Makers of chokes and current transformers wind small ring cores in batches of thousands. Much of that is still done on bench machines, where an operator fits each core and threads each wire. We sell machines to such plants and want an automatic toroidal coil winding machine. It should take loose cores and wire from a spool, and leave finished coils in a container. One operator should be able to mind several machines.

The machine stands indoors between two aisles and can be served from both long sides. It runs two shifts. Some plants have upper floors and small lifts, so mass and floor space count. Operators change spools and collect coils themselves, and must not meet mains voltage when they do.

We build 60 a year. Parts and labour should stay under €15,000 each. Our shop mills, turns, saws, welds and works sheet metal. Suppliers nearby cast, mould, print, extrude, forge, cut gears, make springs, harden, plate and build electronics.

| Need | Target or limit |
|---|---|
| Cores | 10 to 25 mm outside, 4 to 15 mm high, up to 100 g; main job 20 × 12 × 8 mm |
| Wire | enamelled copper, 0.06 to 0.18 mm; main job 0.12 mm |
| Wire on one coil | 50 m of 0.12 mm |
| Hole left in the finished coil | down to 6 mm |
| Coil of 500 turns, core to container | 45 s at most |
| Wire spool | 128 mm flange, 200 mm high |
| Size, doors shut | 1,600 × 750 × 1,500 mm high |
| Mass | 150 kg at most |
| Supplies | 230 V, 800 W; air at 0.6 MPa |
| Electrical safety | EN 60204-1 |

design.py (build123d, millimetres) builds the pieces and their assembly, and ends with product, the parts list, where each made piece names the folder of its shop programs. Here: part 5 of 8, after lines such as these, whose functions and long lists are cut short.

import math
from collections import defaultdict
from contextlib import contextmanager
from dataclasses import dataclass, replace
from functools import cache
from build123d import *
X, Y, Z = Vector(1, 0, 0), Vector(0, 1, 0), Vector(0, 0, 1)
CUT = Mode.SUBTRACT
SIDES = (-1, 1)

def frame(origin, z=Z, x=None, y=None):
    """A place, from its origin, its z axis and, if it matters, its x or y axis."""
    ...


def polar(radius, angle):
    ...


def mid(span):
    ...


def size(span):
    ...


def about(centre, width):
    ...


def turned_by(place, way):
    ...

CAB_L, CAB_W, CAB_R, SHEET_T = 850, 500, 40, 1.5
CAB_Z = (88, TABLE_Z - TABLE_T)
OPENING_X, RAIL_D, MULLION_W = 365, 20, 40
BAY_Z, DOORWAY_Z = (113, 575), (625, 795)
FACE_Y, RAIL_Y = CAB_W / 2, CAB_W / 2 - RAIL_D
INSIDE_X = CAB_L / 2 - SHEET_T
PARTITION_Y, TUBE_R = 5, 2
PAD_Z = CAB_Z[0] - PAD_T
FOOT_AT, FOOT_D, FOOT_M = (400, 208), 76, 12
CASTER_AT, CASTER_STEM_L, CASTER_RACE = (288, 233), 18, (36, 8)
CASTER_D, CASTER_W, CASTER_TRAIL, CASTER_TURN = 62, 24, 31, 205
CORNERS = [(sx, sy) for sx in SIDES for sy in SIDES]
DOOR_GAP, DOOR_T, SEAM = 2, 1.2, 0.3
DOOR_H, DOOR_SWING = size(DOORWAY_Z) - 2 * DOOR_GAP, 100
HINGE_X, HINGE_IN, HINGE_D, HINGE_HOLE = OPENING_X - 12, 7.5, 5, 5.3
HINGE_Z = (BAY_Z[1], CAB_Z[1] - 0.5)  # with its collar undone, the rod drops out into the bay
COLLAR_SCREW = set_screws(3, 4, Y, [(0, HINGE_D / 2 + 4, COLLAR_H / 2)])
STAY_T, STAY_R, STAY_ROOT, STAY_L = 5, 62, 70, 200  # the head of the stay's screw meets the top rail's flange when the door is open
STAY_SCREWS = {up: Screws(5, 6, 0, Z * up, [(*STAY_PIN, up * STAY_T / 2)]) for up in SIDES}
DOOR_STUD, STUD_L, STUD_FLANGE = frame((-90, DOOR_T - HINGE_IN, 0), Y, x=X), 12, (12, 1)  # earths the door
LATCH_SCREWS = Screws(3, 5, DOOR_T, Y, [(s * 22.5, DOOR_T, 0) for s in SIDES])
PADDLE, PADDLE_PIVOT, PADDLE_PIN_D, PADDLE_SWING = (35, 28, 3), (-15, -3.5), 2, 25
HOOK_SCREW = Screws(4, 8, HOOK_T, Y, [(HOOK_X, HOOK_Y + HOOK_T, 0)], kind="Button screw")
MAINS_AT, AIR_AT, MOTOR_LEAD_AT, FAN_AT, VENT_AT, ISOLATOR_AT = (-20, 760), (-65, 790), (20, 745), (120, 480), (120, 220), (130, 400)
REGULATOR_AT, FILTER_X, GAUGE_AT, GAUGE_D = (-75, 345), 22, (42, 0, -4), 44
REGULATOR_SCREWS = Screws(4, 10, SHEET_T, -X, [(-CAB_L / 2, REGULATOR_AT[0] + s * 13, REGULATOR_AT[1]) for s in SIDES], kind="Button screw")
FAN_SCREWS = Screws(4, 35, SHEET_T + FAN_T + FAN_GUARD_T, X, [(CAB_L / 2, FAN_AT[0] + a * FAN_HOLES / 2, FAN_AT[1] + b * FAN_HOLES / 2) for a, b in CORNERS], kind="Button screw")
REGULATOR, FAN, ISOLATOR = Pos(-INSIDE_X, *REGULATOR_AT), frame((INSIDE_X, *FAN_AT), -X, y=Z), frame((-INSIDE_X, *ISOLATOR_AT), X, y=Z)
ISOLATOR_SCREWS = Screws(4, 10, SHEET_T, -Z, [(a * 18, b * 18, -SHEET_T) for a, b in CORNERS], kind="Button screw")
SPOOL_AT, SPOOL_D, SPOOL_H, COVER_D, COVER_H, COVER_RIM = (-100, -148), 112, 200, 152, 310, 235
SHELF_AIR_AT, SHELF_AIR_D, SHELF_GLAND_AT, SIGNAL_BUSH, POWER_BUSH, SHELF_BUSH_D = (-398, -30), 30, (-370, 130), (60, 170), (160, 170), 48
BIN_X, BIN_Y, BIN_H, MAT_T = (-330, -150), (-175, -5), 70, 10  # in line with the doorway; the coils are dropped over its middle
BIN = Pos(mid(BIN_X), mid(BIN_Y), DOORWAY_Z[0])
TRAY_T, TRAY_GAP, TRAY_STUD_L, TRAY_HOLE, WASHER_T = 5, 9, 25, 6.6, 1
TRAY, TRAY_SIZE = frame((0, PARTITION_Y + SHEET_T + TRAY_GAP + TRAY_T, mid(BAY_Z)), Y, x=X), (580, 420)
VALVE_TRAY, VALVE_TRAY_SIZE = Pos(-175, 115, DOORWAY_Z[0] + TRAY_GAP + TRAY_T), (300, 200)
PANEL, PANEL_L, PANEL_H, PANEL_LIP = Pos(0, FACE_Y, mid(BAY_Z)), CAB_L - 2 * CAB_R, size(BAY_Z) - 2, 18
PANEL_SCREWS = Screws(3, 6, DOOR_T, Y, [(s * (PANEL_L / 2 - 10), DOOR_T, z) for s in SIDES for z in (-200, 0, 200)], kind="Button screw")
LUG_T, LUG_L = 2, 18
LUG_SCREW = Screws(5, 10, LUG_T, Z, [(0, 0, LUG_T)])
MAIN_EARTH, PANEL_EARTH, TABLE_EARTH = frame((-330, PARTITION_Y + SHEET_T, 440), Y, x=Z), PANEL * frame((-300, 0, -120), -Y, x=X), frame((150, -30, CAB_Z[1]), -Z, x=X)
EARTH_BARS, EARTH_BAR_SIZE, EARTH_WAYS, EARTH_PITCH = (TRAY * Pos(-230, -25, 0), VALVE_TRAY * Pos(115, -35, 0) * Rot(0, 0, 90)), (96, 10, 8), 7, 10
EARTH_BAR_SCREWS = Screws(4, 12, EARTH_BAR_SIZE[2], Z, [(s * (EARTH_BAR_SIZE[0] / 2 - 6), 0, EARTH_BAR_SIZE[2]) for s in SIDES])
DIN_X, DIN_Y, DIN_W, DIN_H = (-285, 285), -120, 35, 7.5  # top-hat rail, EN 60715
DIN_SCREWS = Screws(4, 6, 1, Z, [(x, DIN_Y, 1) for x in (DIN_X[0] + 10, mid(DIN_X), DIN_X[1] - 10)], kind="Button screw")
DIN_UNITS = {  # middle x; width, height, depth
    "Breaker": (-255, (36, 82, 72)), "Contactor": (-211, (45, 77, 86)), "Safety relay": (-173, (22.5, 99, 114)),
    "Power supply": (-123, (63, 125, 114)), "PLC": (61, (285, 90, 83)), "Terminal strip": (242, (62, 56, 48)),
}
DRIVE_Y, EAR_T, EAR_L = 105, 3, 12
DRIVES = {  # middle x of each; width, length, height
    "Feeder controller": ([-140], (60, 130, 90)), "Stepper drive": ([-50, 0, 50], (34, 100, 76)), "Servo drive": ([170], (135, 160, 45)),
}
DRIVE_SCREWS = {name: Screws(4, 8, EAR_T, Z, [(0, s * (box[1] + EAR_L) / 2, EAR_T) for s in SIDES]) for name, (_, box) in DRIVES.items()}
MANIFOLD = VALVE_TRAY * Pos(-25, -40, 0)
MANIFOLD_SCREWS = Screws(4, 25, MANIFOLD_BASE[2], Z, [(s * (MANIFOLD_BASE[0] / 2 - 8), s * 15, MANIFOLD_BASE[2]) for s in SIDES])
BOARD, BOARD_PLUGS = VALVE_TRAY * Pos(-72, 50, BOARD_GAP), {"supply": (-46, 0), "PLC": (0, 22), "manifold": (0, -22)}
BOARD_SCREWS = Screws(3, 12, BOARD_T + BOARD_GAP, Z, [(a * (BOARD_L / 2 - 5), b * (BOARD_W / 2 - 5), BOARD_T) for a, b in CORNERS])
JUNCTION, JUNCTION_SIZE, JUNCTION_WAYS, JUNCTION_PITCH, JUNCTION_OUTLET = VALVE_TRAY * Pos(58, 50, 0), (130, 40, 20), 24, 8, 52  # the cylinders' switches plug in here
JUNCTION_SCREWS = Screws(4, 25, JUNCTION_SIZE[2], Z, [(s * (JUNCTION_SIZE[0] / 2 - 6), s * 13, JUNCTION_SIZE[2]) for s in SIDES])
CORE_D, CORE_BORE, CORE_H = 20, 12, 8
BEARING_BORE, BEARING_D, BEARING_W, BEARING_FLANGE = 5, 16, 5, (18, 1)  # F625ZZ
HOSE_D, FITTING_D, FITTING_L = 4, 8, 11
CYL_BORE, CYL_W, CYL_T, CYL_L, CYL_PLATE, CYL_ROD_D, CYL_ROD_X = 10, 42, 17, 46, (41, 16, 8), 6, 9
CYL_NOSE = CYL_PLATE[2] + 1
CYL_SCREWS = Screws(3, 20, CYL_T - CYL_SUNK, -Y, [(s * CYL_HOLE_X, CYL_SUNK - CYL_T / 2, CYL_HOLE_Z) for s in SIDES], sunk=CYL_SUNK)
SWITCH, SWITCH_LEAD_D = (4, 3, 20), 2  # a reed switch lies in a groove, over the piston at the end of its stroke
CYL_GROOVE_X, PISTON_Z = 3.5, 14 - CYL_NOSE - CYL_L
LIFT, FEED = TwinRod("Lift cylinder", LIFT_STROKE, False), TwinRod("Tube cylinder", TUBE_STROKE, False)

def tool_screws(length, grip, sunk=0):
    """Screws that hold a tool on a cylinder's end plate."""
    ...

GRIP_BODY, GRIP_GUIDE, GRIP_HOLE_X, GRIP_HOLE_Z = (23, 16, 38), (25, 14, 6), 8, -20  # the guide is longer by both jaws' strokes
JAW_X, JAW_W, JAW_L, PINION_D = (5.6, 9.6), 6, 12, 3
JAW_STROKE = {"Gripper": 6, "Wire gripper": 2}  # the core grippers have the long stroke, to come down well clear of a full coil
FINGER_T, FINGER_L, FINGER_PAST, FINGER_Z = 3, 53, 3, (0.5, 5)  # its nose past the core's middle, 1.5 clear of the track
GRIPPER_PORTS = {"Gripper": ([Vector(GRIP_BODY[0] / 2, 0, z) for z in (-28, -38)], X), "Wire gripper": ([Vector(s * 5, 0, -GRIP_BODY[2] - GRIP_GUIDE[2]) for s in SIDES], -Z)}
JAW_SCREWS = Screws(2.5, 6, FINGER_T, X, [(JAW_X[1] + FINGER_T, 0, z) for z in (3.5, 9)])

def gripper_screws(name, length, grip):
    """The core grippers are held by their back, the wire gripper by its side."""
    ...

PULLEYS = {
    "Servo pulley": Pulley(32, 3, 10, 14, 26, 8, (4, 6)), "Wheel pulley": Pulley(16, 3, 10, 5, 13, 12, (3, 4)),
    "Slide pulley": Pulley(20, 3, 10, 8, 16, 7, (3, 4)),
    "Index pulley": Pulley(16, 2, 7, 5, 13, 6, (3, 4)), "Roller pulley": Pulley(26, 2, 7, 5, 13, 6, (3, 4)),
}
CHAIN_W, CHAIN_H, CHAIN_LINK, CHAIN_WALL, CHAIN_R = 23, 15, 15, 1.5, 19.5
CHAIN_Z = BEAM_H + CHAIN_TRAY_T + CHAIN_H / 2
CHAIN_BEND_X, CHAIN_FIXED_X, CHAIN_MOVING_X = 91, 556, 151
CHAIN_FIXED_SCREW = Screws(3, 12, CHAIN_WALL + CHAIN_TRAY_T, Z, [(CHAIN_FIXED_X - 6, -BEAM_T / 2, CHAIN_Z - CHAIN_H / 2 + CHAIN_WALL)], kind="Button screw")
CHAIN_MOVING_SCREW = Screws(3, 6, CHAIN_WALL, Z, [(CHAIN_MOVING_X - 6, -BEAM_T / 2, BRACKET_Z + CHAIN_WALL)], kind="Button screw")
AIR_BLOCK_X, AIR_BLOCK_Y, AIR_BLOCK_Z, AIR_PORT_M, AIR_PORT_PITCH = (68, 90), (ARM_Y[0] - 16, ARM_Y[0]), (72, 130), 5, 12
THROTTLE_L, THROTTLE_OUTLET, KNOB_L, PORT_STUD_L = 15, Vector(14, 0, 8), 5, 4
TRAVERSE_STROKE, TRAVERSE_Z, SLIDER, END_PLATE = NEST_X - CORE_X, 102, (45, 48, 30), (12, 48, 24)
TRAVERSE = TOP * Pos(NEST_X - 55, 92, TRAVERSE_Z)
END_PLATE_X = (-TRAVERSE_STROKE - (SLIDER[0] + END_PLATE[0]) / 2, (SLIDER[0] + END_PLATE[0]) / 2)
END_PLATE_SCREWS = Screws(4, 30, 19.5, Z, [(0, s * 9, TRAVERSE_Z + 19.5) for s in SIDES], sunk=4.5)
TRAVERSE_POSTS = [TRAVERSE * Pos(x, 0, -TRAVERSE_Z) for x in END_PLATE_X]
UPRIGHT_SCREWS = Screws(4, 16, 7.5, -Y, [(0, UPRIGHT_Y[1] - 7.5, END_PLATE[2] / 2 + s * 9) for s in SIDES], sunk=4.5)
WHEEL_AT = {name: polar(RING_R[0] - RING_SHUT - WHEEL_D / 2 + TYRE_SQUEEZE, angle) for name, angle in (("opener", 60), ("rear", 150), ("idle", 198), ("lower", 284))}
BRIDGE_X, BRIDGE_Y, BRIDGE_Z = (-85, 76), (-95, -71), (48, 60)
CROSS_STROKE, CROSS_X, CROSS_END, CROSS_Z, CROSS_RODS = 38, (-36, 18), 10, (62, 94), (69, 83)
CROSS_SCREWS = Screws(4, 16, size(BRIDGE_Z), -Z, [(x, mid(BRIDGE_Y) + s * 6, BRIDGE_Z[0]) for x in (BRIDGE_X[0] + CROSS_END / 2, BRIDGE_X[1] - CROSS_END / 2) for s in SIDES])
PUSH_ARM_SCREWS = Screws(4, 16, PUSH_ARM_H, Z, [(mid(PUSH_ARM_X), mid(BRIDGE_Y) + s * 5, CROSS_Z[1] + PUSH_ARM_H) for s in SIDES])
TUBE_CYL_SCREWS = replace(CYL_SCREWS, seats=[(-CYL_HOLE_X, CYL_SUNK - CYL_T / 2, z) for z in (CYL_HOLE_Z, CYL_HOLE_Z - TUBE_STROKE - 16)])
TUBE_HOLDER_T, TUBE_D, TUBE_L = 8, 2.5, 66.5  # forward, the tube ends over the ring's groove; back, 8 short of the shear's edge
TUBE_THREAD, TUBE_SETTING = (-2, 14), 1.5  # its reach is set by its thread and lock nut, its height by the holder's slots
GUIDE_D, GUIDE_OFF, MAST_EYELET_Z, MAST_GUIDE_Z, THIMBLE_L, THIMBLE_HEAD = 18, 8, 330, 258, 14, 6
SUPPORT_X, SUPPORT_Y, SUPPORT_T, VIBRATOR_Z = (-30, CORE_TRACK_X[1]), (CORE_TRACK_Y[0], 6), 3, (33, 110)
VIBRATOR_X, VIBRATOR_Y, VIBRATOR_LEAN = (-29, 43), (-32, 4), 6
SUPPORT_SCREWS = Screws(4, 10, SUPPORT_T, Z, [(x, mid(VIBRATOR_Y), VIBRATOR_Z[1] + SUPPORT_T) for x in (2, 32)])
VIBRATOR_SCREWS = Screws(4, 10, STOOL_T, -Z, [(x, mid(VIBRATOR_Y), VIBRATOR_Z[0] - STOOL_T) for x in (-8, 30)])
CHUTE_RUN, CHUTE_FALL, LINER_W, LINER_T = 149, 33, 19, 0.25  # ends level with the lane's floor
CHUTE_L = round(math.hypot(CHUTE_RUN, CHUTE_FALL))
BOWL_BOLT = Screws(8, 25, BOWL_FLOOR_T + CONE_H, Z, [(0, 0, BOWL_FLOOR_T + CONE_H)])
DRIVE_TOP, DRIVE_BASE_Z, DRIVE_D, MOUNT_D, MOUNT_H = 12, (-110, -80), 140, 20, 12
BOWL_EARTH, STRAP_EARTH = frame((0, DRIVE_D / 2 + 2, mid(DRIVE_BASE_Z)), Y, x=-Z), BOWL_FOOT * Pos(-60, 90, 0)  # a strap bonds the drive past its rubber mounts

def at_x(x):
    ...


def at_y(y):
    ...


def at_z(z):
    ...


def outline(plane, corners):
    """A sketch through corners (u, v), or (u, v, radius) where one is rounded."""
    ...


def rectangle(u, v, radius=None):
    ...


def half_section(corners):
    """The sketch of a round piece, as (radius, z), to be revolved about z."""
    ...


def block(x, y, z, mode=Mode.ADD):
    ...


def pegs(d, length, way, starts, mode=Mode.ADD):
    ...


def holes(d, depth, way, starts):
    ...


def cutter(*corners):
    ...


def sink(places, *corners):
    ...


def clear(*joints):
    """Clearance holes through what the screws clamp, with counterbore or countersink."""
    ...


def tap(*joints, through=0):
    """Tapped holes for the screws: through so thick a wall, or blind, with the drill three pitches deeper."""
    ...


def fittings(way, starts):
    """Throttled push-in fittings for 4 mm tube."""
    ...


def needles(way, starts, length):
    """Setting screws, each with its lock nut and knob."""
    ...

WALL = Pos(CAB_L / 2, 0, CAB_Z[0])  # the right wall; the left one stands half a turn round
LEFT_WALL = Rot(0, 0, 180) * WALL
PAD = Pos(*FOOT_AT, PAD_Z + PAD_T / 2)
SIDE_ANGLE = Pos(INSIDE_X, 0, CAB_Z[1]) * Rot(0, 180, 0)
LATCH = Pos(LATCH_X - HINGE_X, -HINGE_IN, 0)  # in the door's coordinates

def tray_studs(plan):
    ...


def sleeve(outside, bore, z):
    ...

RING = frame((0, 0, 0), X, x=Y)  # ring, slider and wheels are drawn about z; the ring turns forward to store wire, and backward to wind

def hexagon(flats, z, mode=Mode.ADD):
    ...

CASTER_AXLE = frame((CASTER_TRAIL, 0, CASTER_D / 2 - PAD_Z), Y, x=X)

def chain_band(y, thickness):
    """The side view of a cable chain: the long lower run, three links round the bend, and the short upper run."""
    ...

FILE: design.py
@cache
def make_cable_chain():
    inner, upper = CHAIN_W - 2 * CHAIN_WALL, CHAIN_Z + 2 * CHAIN_R
    joints = [(x, CHAIN_Z) for x in range(CHAIN_BEND_X + CHAIN_LINK, CHAIN_FIXED_X - CHAIN_LINK, CHAIN_LINK)]
    joints += [(x, upper) for x in range(CHAIN_BEND_X + CHAIN_LINK, CHAIN_MOVING_X - CHAIN_LINK, CHAIN_LINK)]
    with BuildPart() as chain:
        extrude(chain_band(-CHAIN_W / 2, CHAIN_H), CHAIN_W, dir=Y)
        extrude(chain_band(-inner / 2, CHAIN_H - 2 * CHAIN_WALL), inner, dir=Y, mode=CUT)
        with Locations(*[(x, 0, z + CHAIN_H / 2) for x, z in joints]):
            Box(5, CHAIN_W, 5, mode=CUT)
        for x, z in ((CHAIN_FIXED_X, CHAIN_Z), (CHAIN_MOVING_X, upper)):
            block((x - 12, x), about(0, inner), (z, z + CHAIN_H), CUT)
        clear(CHAIN_FIXED_SCREW, CHAIN_MOVING_SCREW)
    return chain.part


# ================================================================ bought units: air
@cache
def make_reed_switch():
    """Lies along z in a groove whose mouth is y = 0; its screw clamps it there, and its lead leaves along the groove."""
    width, depth, length = SWITCH
    with BuildPart() as switch:
        block(about(0, width), (-depth, 0), about(0, length))
        holes(2, 0.6, -Y, [(0, 0, 2.5 - length / 2)])
    return switch.part


SWITCH_OUTLET = Vector(0, -SWITCH[1] / 2, SWITCH[2] / 2)


def switch_grooves(places, length):
    with Locations(*places):
        block(about(0, SWITCH[0]), (-SWITCH[1], 0), about(0, 2 * length), CUT)


def cylinder_ports(kind):
    """The feet of the two fittings and the way they point."""
    rear = -CYL_NOSE - CYL_L - kind.stroke
    if kind.rear_ports:
        return [Vector(s * CYL_ROD_X, 0, rear) for s in SIDES], -Z
    return [Vector(kind.side * CYL_W / 2, 0, z) for z in (rear + 5, rear + 14)], X * kind.side


def cylinder_switches(kind, leads=-Z):
    return [frame((s * CYL_GROOVE_X, -CYL_T / 2, PISTON_Z - back), leads, y=-Y) for s, back in zip(SIDES, (kind.spare, kind.stroke))]


def rod_length(kind):
    """The tube's cylinder has rods right through, which stand out behind."""
    return CYL_L + 2 * kind.stroke + 25 if kind is FEED else CYL_L + kind.stroke - 6


@cache
def make_cylinder(kind):
    feet, way = cylinder_ports(kind)
    with BuildPart() as body:
        extrude(outline(at_z(-CYL_NOSE), rectangle(about(0, CYL_W), about(0, CYL_T), 1.5)), CYL_L + kind.stroke, dir=-Z)
        holes(CYL_ROD_D + 0.06, rod_length(kind), -Z, [(s * CYL_ROD_X, 0, -CYL_PLATE[2]) for s in SIDES])
        switch_grooves(cylinder_switches(kind), CYL_L + kind.stroke)
        fittings(way, feet)
        needles(-Y, [foot + way * 3 for foot in feet], CYL_T / 2)
        clear(TUBE_CYL_SCREWS if kind is FEED else CYL_SCREWS)
    return body.part


@cache
def make_cylinder_rods(kind):
    length, width, t = CYL_PLATE
    with BuildPart() as rods:
        extrude(outline(Plane.XY, rectangle(about(0, length), about(0, width), 1.5)), t, dir=-Z)
        pegs(CYL_ROD_D, rod_length(kind), -Z, [(s * CYL_ROD_X, 0, -t) for s in SIDES])
        tap(tool_screws(t, 0), through=t)
    return rods.part


GRIPPER_SWITCH = frame((0, -GRIP_BODY[1] / 2, -30), -Z, y=-Y)


@cache
def make_gripper(name):
    (width, t, length), (shut_l, guide_w, guide_t) = GRIP_BODY, GRIP_GUIDE
    guide_l = shut_l + 2 * JAW_STROKE[name]
    with BuildPart() as body:
        extrude(outline(at_z(-guide_t), rectangle(about(0, width), about(0, t), 1.5)), length, dir=-Z)
        switch_grooves([GRIPPER_SWITCH], length)
        block(about(0, guide_l), about(0, guide_w), (-guide_t, 0))
        block(about(0, guide_l), about(0, 9.06), (-5.03, 0), CUT)
        holes(PINION_D + 0.04, 9, -Z, [(0, 0, 0)])
        fittings(*GRIPPER_PORTS[name][::-1])
        tap(gripper_screws(name, 5, 0))
    return body.part


@cache
def make_jaw(name):
    """Drawn shut. Its rack lies beside the other jaw's, for which its foot leaves room."""
    rack = JAW_STROKE[name] + 1.8
    with BuildPart() as jaw:
        block((4, 12), about(0, 9), (-5, 0))
        block((0, rack + 0.2), (-4.5, -1.3), (-5, -1.8), CUT)
        block((-rack, 4), (PINION_D / 2, 4.5), (-5, -2))
        block(JAW_X, about(0, JAW_W), (0, JAW_L))
        tap(JAW_SCREWS, through=size(JAW_X))
    return jaw.part


@cache
def make_gripper_pinion():
    return cutter((0, -9), (PINION_D / 2, -9), (PINION_D / 2, -2), (0, -2))


def port_stud():
    pegs(AIR_PORT_M, PORT_STUD_L, -Z, [(0, 0, 0)])
    hexagon(8, (0, 3))


@cache
def make_throttle():
    """A banjo, whose arm takes the tube."""
    with BuildPart() as throttle:
        port_stud()
        pegs(9.5, 10, Z, [(0, 0, 3)])
        pegs(FITTING_D, THROTTLE_OUTLET.X, X, [Z * THROTTLE_OUTLET.Z])
        hexagon(6, (13, THROTTLE_L))
        pegs(3, KNOB_L - 1, Z, [(0, 0, THROTTLE_L)])
        holes(HOSE_D + 0.1, 6, -X, [THROTTLE_OUTLET])
        holes(2.5, 6, Z, [Z * -PORT_STUD_L])
    return throttle.part


@cache
def make_throttle_knob():
    with BuildPart() as knob:
        pegs(8, KNOB_L, Z, [(0, 0, THROTTLE_L)])
        holes(3, KNOB_L - 1, Z, [(0, 0, THROTTLE_L)])
        holes(1.2, KNOB_L, Z, [(*polar(4, a), THROTTLE_L) for a in range(0, 360, 45)])
    return knob.part


@cache
def make_tube_union():
    with BuildPart() as union:
        port_stud()
        fittings(Z, [(0, 0, 3)])
        holes(2.5, PORT_STUD_L + 3 + FITTING_L, Z, [Z * -PORT_STUD_L])
    return union.part


TRAVERSE_RODS = ((8, -16), (11, 0), (8, 16))  # guide rod, cylinder tube, guide rod: diameter and y
TRAVERSE_PORTS = [Vector(END_PLATE_X[0] - END_PLATE[0] / 2, y, END_PLATE[2] / 2) for y in (-16, -4)]
SWITCH_RAIL = (5, 8)  # beside a guided slider, for its two switches
TRAVERSE_SWITCHES = [frame((x, SLIDER[1] / 2 + 0.5 + SWITCH_RAIL[0] / 2, END_PLATE[2] / 2), -X, y=Z) for x in (0, -TRAVERSE_STROKE)]


def switch_rail(switches, ends, face):
    """From one end block to the other, where it is fast to their faces."""
    y, top = about(switches[0].position.Y, SWITCH_RAIL[0]), switches[0].position.Z
    block((ends[0][0], ends[1][1]), y, (top - SWITCH_RAIL[1], top))
    for x in ends:
        block(x, (face, y[0]), (top - SWITCH_RAIL[1], top))
    switch_grooves(switches, SWITCH[2])


@cache
def make_traverse_guide():
    t, width, height = END_PLATE
    with BuildPart() as guide:
        for x in END_PLATE_X:
            block(about(x, t), about(0, width), (0, height))
        for d, y in TRAVERSE_RODS:
            pegs(d, size(END_PLATE_X), X, [(END_PLATE_X[0], y, height / 2)])
        switch_rail(TRAVERSE_SWITCHES, [about(x, t) for x in END_PLATE_X], width / 2)
        fittings(-X, TRAVERSE_PORTS)
        clear(*[END_PLATE_SCREWS.at(post, TRAVERSE) for post in TRAVERSE_POSTS])
    return guide.part


@cache
def make_traverse_slider():
    length, width, height = SLIDER
    with BuildPart() as slider:
        block(about(0, length), about(0, width), about(END_PLATE[2] / 2, height))
        for d, y in TRAVERSE_RODS:
            holes(d + 0.06, length, X, [(-length / 2, y, END_PLATE[2] / 2)])
        tap(UPRIGHT_SCREWS)
    return slider.part


CROSS_TOP = CROSS_Z[1] - 4
CROSS_PORTS = [Vector(BRIDGE_X[0] + CROSS_END / 2, mid(BRIDGE_Y) + s * 5, CROSS_TOP) for s in SIDES]
CROSS_SWITCHES = [frame((mid(CROSS_X) - out, BRIDGE_Y[1] - 0.5 + SWITCH_RAIL[0] / 2, CROSS_RODS[0] + 1), -X, y=Z) for out in (0, CROSS_STROKE)]


@cache
def make_cross_guide():
    """Two end blocks with the rods between them; a bumper ends the stroke on the left, and a stop screw sets the push rod to the ring on the right."""
    (left, right), y = BRIDGE_X, mid(BRIDGE_Y)
    ends = (left, left + CROSS_END), (right - CROSS_END, right)
    with BuildPart() as guide:
        switch_rail(CROSS_SWITCHES, ends, BRIDGE_Y[1] - 1)
        for x in ends:
            block(x, about(y, size(BRIDGE_Y) - 2), (BRIDGE_Z[1], CROSS_TOP))
        pegs(CYL_ROD_D, right - left, X, [(left, y, z) for z in CROSS_RODS])
        pegs(5, CROSS_X[0] - CROSS_STROKE - left, X, [(left, y, mid(CROSS_RODS))])
        pegs(5, right - CROSS_X[1], X, [(CROSS_X[1], y, mid(CROSS_RODS))])
        fittings(Z, CROSS_PORTS)
        needles(-X, [foot + Z * 3 for foot in CROSS_PORTS], 11)
        needles(X, [(right, y, mid(CROSS_RODS))], 14)
        tap(CROSS_SCREWS)
    return guide.part


@cache
def make_cross_slider():
    with BuildPart() as slider:
        block(CROSS_X, about(mid(BRIDGE_Y), size(BRIDGE_Y) - 2), CROSS_Z)
        holes(CYL_ROD_D + 0.06, size(CROSS_X), X, [(CROSS_X[0], mid(BRIDGE_Y), z) for z in CROSS_RODS])
        tap(PUSH_ARM_SCREWS, through=7.5)
        needles(Z, [(x, mid(BRIDGE_Y) - 5, CROSS_Z[1]) for x in (CROSS_X[0] + 3, CROSS_X[1] - 12, CROSS_X[1] - 4)], 18)
    return slider.part


# ================================================================ bought units: wire path, sensors and feeders
PROBE_L, PROBE_HEX, SLEEVE_L, FIBRE_BLOCK = 30, 3, 12, 5
FIBRE_OUTLET = Vector(7, 0, -SLEEVE_L - PROBE_L - FIBRE_BLOCK / 2)


@cache
def make_fibre_head():
    """Looks along +z from z = 0, through a thin sleeve ahead of its M4 thread."""
    rear = -SLEEVE_L - PROBE_L
    with BuildPart() as head:
        pegs(2, SLEEVE_L, -Z, [(0, 0, 0)])
        pegs(4, PROBE_L, Z, [(0, 0, rear)])
        hexagon(7, (rear - FIBRE_BLOCK, rear))
        block((0, FIBRE_OUTLET.X), about(0, 5), about(FIBRE_OUTLET.Z, 4))
    return head.part


@cache
def make_bowl_sensor():
    """A threaded M4 head that looks along +z from z = 0."""
    with BuildPart() as probe:
        pegs(4, PROBE_L, -Z, [(0, 0, 0)])
        hexagon(7, (-PROBE_L - PROBE_HEX, -PROBE_L))
    return probe.part


@cache
def make_wire_tube():
    with BuildPart() as tube:
        pegs(4, size(TUBE_THREAD), Z, [(0, 0, TUBE_THREAD[0])])
        hexagon(5, (TUBE_THREAD[1], TUBE_THREAD[1] + 4))
        pegs(TUBE_D, TUBE_L, Z, [(0, 0, 0)])
        holes(1, TUBE_L - TUBE_THREAD[0], Z, [(0, 0, TUBE_THREAD[0])])
    return tube.part


@cache
def make_wire_thimble():
    """A ceramic tube with a bell mouth, in a threaded holder."""
    with BuildPart() as thimble:
        revolve(half_section([(0, -THIMBLE_L), (2, -THIMBLE_L), (2, 0), (3.2, 0), (3.2, THIMBLE_HEAD, 0.8), (0, THIMBLE_HEAD)]))
        hexagon(7, (0, 3))
        sink([Location()], (0, -THIMBLE_L), (0.8, -THIMBLE_L), (0.8, THIMBLE_HEAD - 2), (2.2, THIMBLE_HEAD), (0, THIMBLE_HEAD))
    return thimble.part


@cache
def make_guide_stud():
    with BuildPart() as stud:
        pegs(4, GUIDE_OFF + 12, Z, [(0, 0, -6)])
        hexagon(7, (0, GUIDE_OFF - 3.1))
        pegs(7, 3, Z, [(0, 0, GUIDE_OFF + 3.1)])
    return stud.part


@cache
def make_guide_wheel(d):
    r, (low, high) = d / 2, about(GUIDE_OFF, 6)
    return cutter((2.05, low), (r + 1, low), (r + 1, low + 1), (r - 1.5, GUIDE_OFF), (r + 1, high - 1), (r + 1, high), (2.05, high))


@cache
def make_tensioner():
    """Two dished, felt-faced discs on a stud, and the turns of their spring."""
    turns = [point for z in range(14, 24, 2) for point in ((4, z), (6, z + 0.5), (6, z + 1), (4, z + 1.5))]
    return cutter((0, -8), (2, -8), (2, 0), (5, 0), (5, 4), (13, 4), (13, 5.5), (10, 7.6), (2, 7.6), (2, 8.4), (10, 8.4), (13, 10.5), (13, 12), (4, 12), *turns, (4, 24), (0, 24))


@cache
def make_tensioner_knob():
    with BuildPart() as knob:
        pegs(22, 9, Z, [(0, 0, 24)])
        holes(7, 9, Z, [(*polar(12, a), 24) for a in range(0, 360, 72)])
    return knob.part


@cache
def make_core():
    return sleeve(CORE_D, CORE_BORE, about(0, CORE_H))


@cache
def make_chute_liner():
    """Cores would stick on bare steel at the chute's slope."""
    with BuildPart() as liner:
        block(about(0, LINER_W), (-CHUTE_L, 0), (SHEET_T, SHEET_T + LINER_T))
    return liner.part


def leaning(plane, x, z):
    lean = [VIBRATOR_LEAN * (level - mid(VIBRATOR_Z)) / size(VIBRATOR_Z) for level in z]
    return outline(plane, [(x[0] + lean[0], z[0]), (x[1] + lean[0], z[0]), (x[1] + lean[1], z[1]), (x[0] + lean[1], z[1])])


@cache
def make_linear_vibrator():
    """Counterweight, two leaf packs, magnet and top bar."""
    (left, right), (low, high), side = VIBRATOR_X, VIBRATOR_Z, at_y(VIBRATOR_Y[0])
    with BuildPart() as unit:
        extrude(leaning(side, VIBRATOR_X, VIBRATOR_Z), size(VIBRATOR_Y), dir=Y)
        extrude(leaning(side, (left + 4, right - 4), (low + 24, high - 14)), size(VIBRATOR_Y), dir=Y, mode=CUT)
        extrude(leaning(side, (left + 8, left + 28), (low + 24, high - 16)), size(VIBRATOR_Y), dir=Y)
        pegs(12, 3, -Y, [(left + 19, VIBRATOR_Y[0], high - 24)])
        tap(SUPPORT_SCREWS, VIBRATOR_SCREWS)
    return unit.part


@cache
def make_vibrator_cover():
    x, z = (VIBRATOR_X[1] - 36, VIBRATOR_X[1] - 9), (VIBRATOR_Z[0] + 18, VIBRATOR_Z[1] - 6)
    with BuildPart() as cover:
        extrude(leaning(at_y(VIBRATOR_Y[0]), x, z), 2, dir=-Y)
        pegs(5.5, 2, -Y, [(mid(x) + a * 7 + 1.5 * b, VIBRATOR_Y[0] - 2, mid(z) + b * 20) for a, b in CORNERS])
    return cover.part


LEAF_PACKS = [Rot(0, 0, angle) * frame((54, 0, mid((DRIVE_BASE_Z[1], -DRIVE_TOP))), Z, x=X) for angle in (30, 150, 270)]


@cache
def make_bowl_drive_base():
    with BuildPart() as base:
        revolve(half_section([(0, DRIVE_BASE_Z[0]), (DRIVE_D / 2, DRIVE_BASE_Z[0]), (DRIVE_D / 2, DRIVE_BASE_Z[1], 3), (0, DRIVE_BASE_Z[1])]))
        block(about(0, 14), (0, BOWL_EARTH.position.Y), about(mid(DRIVE_BASE_Z), 14))
        tap(LUG_SCREW.at(BOWL_EARTH))
    return base.part


@cache
def make_bowl_mount():
    return cutter((0, -10), (3, -10), (3, 0), (MOUNT_D / 2, 0), (MOUNT_D / 2, MOUNT_H), (0, MOUNT_H))


@cache
def make_bowl_spring():
    """A pack of leaves, inclined 15 degrees, between its two clamp blocks."""
    half = (-DRIVE_TOP - DRIVE_BASE_Z[1]) / 2
    lean = half * math.tan(math.radians(15))
    with BuildPart() as pack:
        extrude(outline(at_x(-10), [(-lean - 1.5, -half), (1.5 - lean, -half), (lean + 1.5, half), (lean - 1.5, half)]), 20, dir=X)
        for s in SIDES:
            block(about(0, 20), about(s * (lean - 1), 14), about(s * (half - 5), 10))
    return pack.part


@cache
def make_bowl_magnet():
    with BuildPart() as magnet:
        block(about(0, 54), about(0, 26), (DRIVE_BASE_Z[1], -DRIVE_TOP - 11))
        block(about(0, 36), about(0, 44), (DRIVE_BASE_Z[1] + 14, -DRIVE_TOP - 18))
    return magnet.part


@cache
def make_bowl_drive_top():
    """The armature under it stands 1 above the magnet."""
    with BuildPart() as top:
        pegs(DRIVE_D - 6, DRIVE_TOP, -Z, [(0, 0, 0)])
        block(about(0, 54), about(0, 26), (-DRIVE_TOP - 10, -DRIVE_TOP))
        tap(BOWL_BOLT)
    return top.part


# ================================================================ putting it together
PLACES, BODIES, FASTENERS = defaultdict(list), defaultdict(list, frame=[]), {}
ORDER, JOINS, JOINTS, STOPS, COUPLES, DRIVEN, SPRINGS = [[]], [], [], [], [], [], []
HERE = Location()


class Station:
    """A place on the machine, on one body. What is put there is listed in the order of assembly."""

    def __init__(self, place=HERE, body="frame"):
        self.place, self.body = place, body

    def at(self, place=HERE, body=None):
        return Station(self.place * place, body or self.body)

    def point(self, *point):
        return [round(v, 3) for v in (self.place * Pos(*point)).position]

    def way(self, way):
        return [round(v, 5) for v in turned_by(self.place, Vector(way))]

    def copy(self, name, place=HERE):
        PLACES[name].append(self.place * place)
        BODIES[self.body].append(f"{name}-{len(PLACES[name])}")
        return BODIES[self.body][-1]

    def step(self, copies, way, travel=40, **more):
        if "path" in more:
            more["path"] = [self.way(move) for move in more["path"]]
        elif "in_place" not in more:
            more |= {"from": self.way(way), "travel": travel}
        ORDER[-1].append({"put": copies, **more})
        return copies

    def put(self, name, way, place=HERE, travel=40, **more):
        return self.step([self.copy(name, place)], way, travel, **more)[0]

    def unit(self, names, way, travel=40):
        """The parts of one bought unit."""
        return self.step([self.copy(name) for name in names], way, travel)

    def fix(self, screws, aside=None):
        """Drives the screws; aside gives for each seat the way by which its screw is brought under an overhang."""
        FASTENERS[screws.name] = screws
        copies, travel = [self.copy(screws.name, place) for place in screws.places], screws.length + screws.sunk + 1
        if aside is None:
            return self.step(copies, screws.way, travel)
        for copy, seat in zip(copies, screws.seats):
            self.step([copy], screws.way, path=[screws.way * travel, aside(Vector(seat))])

    def space(self, name, screws, start):
        """A spacer on each of the screws, beginning at start under its head."""
        return self.step([self.copy(name, place * Pos(0, 0, -start)) for place in screws.places], screws.way)

    @contextmanager
    def group(self, name, way, travel=60, **more):
        ORDER.append([])
        yield
        steps = ORDER.pop()
        ORDER[-1].append({"group": name, "steps": steps})
        self.step([f"@{name}"], way, travel, **more)

    def joint(self, name, kind, axis, span=None, at=(0, 0, 0), **more):
        """A joint on this body; gives the station that it moves."""
        JOINTS.append({"name": name, "type": kind, "on": self.body, "moves": name, "at": self.point(*at), "axis": self.way(axis), **({"range": span} if span else {}), **more})
        return self.at(body=name)


def join(how, first, *others):
    JOINS.extend([first, other, how] for other in others)


def drive(joint, by, rated, peak, speed):
    DRIVEN.append({"joint": joint, "by": by, "rated": rated, "peak": peak, "speed": speed, "brake": False})


def couple(follows, leads, between, **how):
    COUPLES.append({"follows": follows, "drive": leads, "between": between, **how})


AIR = {}  # for each air axis: the station of its two fittings, their feet and the way they point, and the first corners of its switches' leads
DOORS = []


def air_axis(station, joint, name, ports, switches, beside=None, rise=0):
    """Gives the unit's reed switches. Their leads run out at the case's rear and turn the way of its fittings, or climb out of the groove and run as far as x = beside, where they may rise."""
    leads = []
    for place in switches:
        outlet, sunk, risen = ((place * Pos(SWITCH_OUTLET + step)).position for step in (Vector(), Z * 4, Vector(0, 10 - 2.5 * len(leads), 16)))
        out, behind = (Vector(outlet.X, outlet.Y, min(foot.Z for foot in ports[0]) - back) for back in (6, 20))
        leads.append([outlet, sunk, risen, *[Vector(beside, risen.Y, risen.Z + up) for up in sorted({0, rise})]] if beside else [outlet, out, behind, behind + ports[1] * (45 if ports[1].X else 8)])
    AIR[joint] = (station, *ports, leads)
    return [station.copy(name + " switch", place) for place in switches]

def twin_rod(station, joint, kind, out=0, span=None, pressure=0.6, beside=None):
    """Puts a cylinder, whose rods stand out so far; span is its travel from there; with beside, its switches' leads leave forward. Gives the station on its end plate."""
    plate = station.joint(joint, "slide", Z, span or [0, kind.stroke]).at(Pos(0, 0, out))
    pull, push = (round(pressure * math.pi / 2 * (CYL_BORE**2 - rod**2)) for rod in (CYL_ROD_D, CYL_ROD_D * (kind is FEED)))
    switches = air_axis(station, joint, kind.name, cylinder_ports(kind), cylinder_switches(kind, Z if beside else -Z), beside)
    parts = station.step([station.copy(kind.name), plate.copy(kind.name + " rods"), *switches], Z)
    drive(joint, parts[:2], pull, push, 200)
    return plate


def gripper(station, joint, kind, fingers, bite=0):
    """Puts an open gripper with its two fingers, which may meet by bite before the stroke ends."""
    jaws = [station.at(Rot(0, 0, turn)).joint(name, "slide", -X, [0, JAW_STROKE[kind] - bite]).at(Pos(JAW_STROKE[kind], 0, 0)) for name, turn in ((joint, 0), (joint + " mate", 180))]
    pinion = station.joint(joint + " pinion", "hinge", Z, at=(0, 0, -5))
    switches = air_axis(station, joint, kind, GRIPPER_PORTS[kind], [GRIPPER_SWITCH])
    parts = station.step([station.copy(kind), *[jaw.copy(kind + " jaw") for jaw in jaws], pinion.copy(kind + " pinion"), *switches], Z)
    drive(joint, parts[:2], 11, 17, 50)
    couple(joint + " pinion", joint, [parts[3], parts[1]], ratio=math.degrees(2 / PINION_D), unit=True)
    couple(joint + " mate", joint + " pinion", parts[2:4], ratio=math.radians(PINION_D / 2), unit=True)
    for jaw, finger, turned in zip(jaws, fingers, (False, fingers[0] == fingers[1])):
        copy = jaw.put(finger, Y, Pos(2 * JAW_X[1] + FINGER_T, 0, 0) * Rot(0, 0, 180) if turned else HERE)
        jaw.fix(JAW_SCREWS)
        if finger == "Tweezer blade":
            join("glue", copy, jaw.put("Tweezer pad", -X))


def bearing(station, turning, place, way, travel=10):
    """Gives the outer and the inner ring."""
    return station.step([station.copy("Bearing outer ring", place), turning.copy("Bearing inner ring", place)], way, travel)


def pulley(station, name, way):
    copy = station.put(name, way)
    station.fix(PULLEYS[name].set_screw)
    return copy


def grommet(station, name, wall, place):
    join("snap", wall, station.at(place).put(name, Z, travel=15))


def nuts(station, screws, path):
    for place in screws.places:
        station.put(f"Nut M{screws.d}", -screws.way, place * frame((0, 0, -screws.grip), -Z), path=path(place.position))


def clinch_nuts(station, screws, sheet, t, path):
    for place in screws.places:
        join("press", sheet, station.put("Clinch nut", -screws.way, place * frame((0, 0, -screws.grip - t), -Z), path=[screws.way * -6, *path(place.position)]))


def probe(station, name, depth, room=5):
    """A sensor that is screwed in so deep, from so much room behind, and locked by its nut."""
    with station.group(f"locked {name} {len(PLACES[name]) + 1}", -Z, path=[Z * -(depth + room), Y * 40]):
        station.put(name, -Z)
        station.put("Nut M4", Z, frame((0, 0, -depth), -Z))


def earth_stud(station, *turns):
    """Lugs and their nut, on a welded stud."""
    for k, turn in enumerate(turns):
        station.put("Earth lug", Z, Pos(0, 0, STUD_FLANGE[1] + k * LUG_T) * Rot(0, 0, turn), 15)
    station.put("Nut M5", Z, Pos(0, 0, STUD_FLANGE[1] + len(turns) * LUG_T), 15)


@contextmanager
def tray_on_studs(tray, name, plan, travel):
    """The tray is fitted out on the bench, and hung on its studs."""
    def on_studs(piece, z):
        tray.step([tray.copy(piece, Pos(seat + Z * z)) for seat in tray_studs(plan)], Z, TRAY_STUD_L + 2)

    on_studs("Tray spacer", STUD_FLANGE[1] - TRAY_T - TRAY_GAP)
    with tray.group(name.lower(), Z, travel):
        tray.put(name, Z)
        yield
    on_studs("Washer M5", 0)
    on_studs("Nut M5", WASHER_T)


def build_wall(name, place, side):
    floor, screws = Station(), PANEL_SCREWS.at(PANEL)
    with floor.group(name.lower(), X * side):
        wall = floor.put(name, X * side, place)
        clinch_nuts(floor, replace(screws, seats=[seat for seat in screws.seats if seat.X * side > 0]), wall, SHEET_T, lambda seat: [Y * -40, X * -side * 60])
    return wall


def build_cabinet():
    floor = Station()
    walls = [build_wall("Right wall", WALL, 1)]
    faces = [floor.at(Rot(0, 0, turn) * Pos(0, -FACE_Y, 0)) for turn in (0, 180)]
    levels = (("Bottom rail", mid((CAB_Z[0], BAY_Z[0]))), ("Middle rail", mid((BAY_Z[1], DOORWAY_Z[0]))), ("Top rail", DOORWAY_Z[1]))
    rails = [[face.put(name, -Y, Pos(0, 0, z)) for name, z in levels] for face in faces]
    walls.append(build_wall("Left wall", LEFT_WALL, -1))
    join("weld", faces[0].put("Lower mullion", -Y, Pos(0, 0, mid(BAY_Z)) * Rot(0, 90, 0)), *rails[0][:2])
    uppers = []
    for face, (bottom, middle, top) in zip(faces, rails):
        for wall in walls:
            join("weld", wall, bottom, middle, top)
        uppers.append(face.put("Upper mullion", -Y, Pos(0, 0, mid(DOORWAY_Z)) * Rot(0, 90, 0)))
        join("weld", uppers[-1], middle, top)
    base = floor.put("Floor", Z, Pos(0, 0, BAY_Z[0]), 750)
    join("weld", base, rails[0][0], rails[1][0], *walls)
    partition = floor.put("Partition", Z, Pos(0, PARTITION_Y, BAY_Z[0]), 750)
    join("weld", partition, base, *walls)
    shelf = floor.put("Shelf", Z, Pos(0, 0, DOORWAY_Z[0]), 230)
    join("weld", shelf, rails[0][1], rails[1][1], partition, *walls)
    for sheet, tray, plan in ((partition, Station(TRAY), TRAY_SIZE), (shelf, Station(VALVE_TRAY), VALVE_TRAY_SIZE)):
        join("weld", sheet, *tray.step([tray.copy("Tray stud", Pos(seat - Z * (TRAY_T + TRAY_GAP))) for seat in tray_studs(plan)], Z, 260))
    join("weld", partition, Station(MAIN_EARTH).put("Weld stud", Z, travel=260))
    join("weld", shelf, floor.put("Bin guide", Z, BIN, 230))
    for face, upper, wall, turn in zip(faces, uppers, walls, (0, 180)):
        join("weld", upper, face.put("Door stop", Y, Pos(0, RAIL_D, mid(DOORWAY_Z))))
        join("weld", wall, floor.put("Side angle", Z, Rot(0, 0, turn) * SIDE_ANGLE))
    for sx, sy in CORNERS:
        over = frame((sx * FOOT_AT[0], sy * FOOT_AT[1], PAD.position.Z), Z * sx * sy, x=X * sx)
        join("weld", floor.put("Foot pad", -Z, over), walls[sx < 0], rails[sy > 0][0])
    for sx, sy in CORNERS:
        caster, foot = floor.at(Pos(sx * CASTER_AT[0], sy * CASTER_AT[1], PAD_Z) * Rot(0, 0, CASTER_TURN)), floor.at(Pos(sx * FOOT_AT[0], sy * FOOT_AT[1], 0))
        caster.step([caster.copy("Caster fork"), caster.copy("Caster wheel", CASTER_AXLE)], -Z)
        with foot.group(f"foot {sx} {sy}", -Z):
            foot.unit(["Foot base", "Foot stem"], Z)
            foot.put("Nut M12", Z, Pos(0, 0, PAD_Z - 10.8), 50)
    return walls, shelf


def build_doors():
    for name, turn, up in (("rear right door", 0, 1), ("rear left door", 0, -1), ("front left door", 180, 1), ("front right door", 180, -1)):
        hinge = Station(Rot(0, 0, turn) * Pos(0, HINGE_IN - FACE_Y, mid(DOORWAY_Z)) * Rot(0, 90 - 90 * up, 0) * Pos(HINGE_X, 0, 0))
        upright = Station(Pos(hinge.place.position.X, hinge.place.position.Y, 0) * Rot(0, 0, turn))
        latch_name = name.replace("door", "latch")
        door = hinge.joint(name, "hinge", Z, [0, DOOR_SWING], after={latch_name: PADDLE_SWING}, holds_by="hand")
        paddle = door.at(LATCH).joint(latch_name, "hinge", -Z, [0, PADDLE_SWING], (*PADDLE_PIVOT, 0))
        stay, stud = door.at(Pos(0, 0, up * (DOOR_H / 2 - DOOR_T - STAY_T / 2))), door.at(DOOR_STUD)
        collar = upright.at(Pos(0, 0, DOORWAY_Z[0] + DOOR_GAP + DOOR_T))
        upright.put("Door washer", Z, Pos(0, 0, DOORWAY_Z[0]))
        with door.group(name, -Y, 80, turn={"at": hinge.point(0, 0, 0), "axis": hinge.way(Z), "angle": 90}):
            join("weld", door.put("Door", Y), stay.put("Door stay", Y), stud.put("Weld stud", Z))
            JOINTS[-1]["holds_by"] = door.step([door.copy("Latch", LATCH), paddle.copy("Latch paddle")], -Y)
            door.at(LATCH).fix(LATCH_SCREWS)
            earth_stud(stud, 0)
            collar.put("Hinge collar", Y)
            collar.fix(COLLAR_SCREW)
        upright.put("Hinge rod", -Z, Pos(0, 0, HINGE_Z[0]), size(HINGE_Z) + 5)
        paddle.put("Latch hook", Y, travel=8)
        paddle.fix(HOOK_SCREW)
        STOPS.append({"joint": name, "at": DOOR_SWING, "between": [*stay.fix(STAY_SCREWS[up]), f"Top rail-{1 + turn // 180}"]})
        DOORS.append(door)


def build_electrics(walls, shelf):
    floor, tray = Station(), Station(TRAY)
    air, column, gauge = floor.at(REGULATOR), Pos(FILTER_X, 0, 0), frame(GAUGE_AT, X, x=Y)
    parts = [air.copy("Regulator"), air.copy("Regulator knob", column), air.copy("Filter bowl", column), air.copy("Gauge", gauge), air.copy("Gauge dial", gauge)]
    air.step(parts, X, path=[X * 80, Y * -CAB_W / 2])
    floor.fix(REGULATOR_SCREWS)
    fan, out = floor.at(FAN), [Z * 80, X * -CAB_W / 2]
    fan.step([fan.copy("Fan"), fan.copy("Fan rotor")], Z, path=out)
    fan.put("Fan guard", Z, path=out)
    floor.fix(FAN_SCREWS)
    nuts(floor, FAN_SCREWS, lambda seat: [X * -80, Y * CAB_W / 2])
    isolator = floor.at(ISOLATOR)
    knob = isolator.joint("main switch", "hinge", Z, [0, 90])
    JOINTS[-1]["holds_by"] = isolator.step([isolator.copy("Isolator"), knob.copy("Isolator knob")], Z, path=[Z * 100, X * CAB_W / 2])
    isolator.fix(ISOLATOR_SCREWS)
    for name, s, place in (("Mains gland", -1, MAINS_AT), ("Lead gland", -1, MOTOR_LEAD_AT), ("Lead gland", 1, MOTOR_LEAD_AT)):
        floor.put(name, X * s, frame((s * CAB_L / 2, *place), X * s))
        floor.put(name + " nut", X * -s, frame((s * INSIDE_X, *place), X * -s))
    grommet(floor, "Wall grommet", walls[1], frame((-CAB_L / 2, *AIR_AT), -X))
    join("glue", shelf, floor.put("Eyelet", Z, Pos(*SPOOL_AT, DOORWAY_Z[0])))
    grommet(floor, "Shelf grommet", shelf, Pos(*SHELF_AIR_AT, DOORWAY_Z[0]))
    for place in (SIGNAL_BUSH, POWER_BUSH):
        grommet(floor, "Shelf bush", shelf, Pos(*place, DOORWAY_Z[0]))
    floor.put("Mains gland", Z, Pos(*SHELF_GLAND_AT, DOORWAY_Z[0]))
    floor.put("Mains gland nut", -Z, frame((*SHELF_GLAND_AT, DOORWAY_Z[0] - SHEET_T), -Z), path=[Z * -80, X * 40, Y * CAB_W / 2])
    earth_stud(Station(MAIN_EARTH), 0, 180)
    with tray_on_studs(tray, "Electrics tray", TRAY_SIZE, 260):
        rail = tray.put("DIN rail", Z, Pos(mid(DIN_X), DIN_Y, 0))
        tray.fix(DIN_SCREWS)
        for name, (x, _) in DIN_UNITS.items():
            join("snap", rail, tray.put(name, Z, Pos(x, DIN_Y, 0)))
        for name, (places, _) in DRIVES.items():
            for x in places:
                tray.put(name, Z, Pos(x, DRIVE_Y, 0))
                tray.at(Pos(x, DRIVE_Y, 0)).fix(DRIVE_SCREWS[name])
        Station(EARTH_BARS[0]).put("Earth bar", Z)
        Station(EARTH_BARS[0]).fix(EARTH_BAR_SCREWS)
    with tray_on_studs(Station(VALVE_TRAY), "Valve tray", VALVE_TRAY_SIZE, 220):
        Station(BOARD).space("Board spacer", BOARD_SCREWS, BOARD_SCREWS.grip)
        for name, place, screws in (("Valve board", BOARD, BOARD_SCREWS), ("Earth bar", EARTH_BARS[1], EARTH_BAR_SCREWS), ("Valve manifold", MANIFOLD, MANIFOLD_SCREWS), ("Junction box", JUNCTION, JUNCTION_SCREWS)):
            Station(place).put(name, Z)
            Station(place).fix(screws)
    coils = floor.at(BIN)
    with coils.group("coil bin", -Y, 260):
        pan = coils.put("Coil bin", Z)
        join("glue", pan, coils.put("Bin mat", Z, travel=BIN_H))
    join("rests", pan, shelf)
    spool = floor.at(Pos(*SPOOL_AT, BAY_Z[0]))
    with spool.group("spool", -Y, 200):
        standing = spool.unit(["Spool", "Spool wire"], Z)[0], spool.put("Spool cover", Z, travel=SPOOL_H + 10)
    JOINS.extend([copy, "Floor-1", "rests"] for copy in standing)


def build_electrics_cover():
    panel, stud = Station(PANEL), Station(PANEL_EARTH)
    with panel.group("electrics cover", Y):
        join("weld", panel.put("Electrics cover", Y), stud.put("Weld stud", Z))
        earth_stud(stud, 0)
    panel.fix(PANEL_SCREWS)


def wheel(station, name, shaft, housing, seats):
    """A ring wheel in its bearings; gives its station."""
    axis = station.at(Pos(0, *WHEEL_AT[name]) * RING)
    turning = axis.joint(f"{name} wheel", "hinge", Z)
    with turning.group(f"{name} wheel", -Z, 70):  # the near bearing is pressed onto the shaft first, and the far one against the hub last
        copy = turning.put(shaft, Z)
        near = bearing(axis, turning, frame((0, 0, seats[0]), -Z), Z, 55)
        tyre = turning.put("Wheel tyre", -Z)
    far = bearing(axis, turning, frame((0, 0, seats[1]), Z), Z, 35)
    join("glue", copy, tyre)
    join("press", copy, near[1], far[1])
    join("press", housing, near[0], far[0])
    if shaft != "Drive wheel shaft":
        turning.put("Clip", -X, Pos(0, 0, seats[1] + BEARING_FLANGE[1]), 10)
    couple(f"{name} wheel", "ring", [tyre, "Storage ring-1"], friction=True)
    return turning
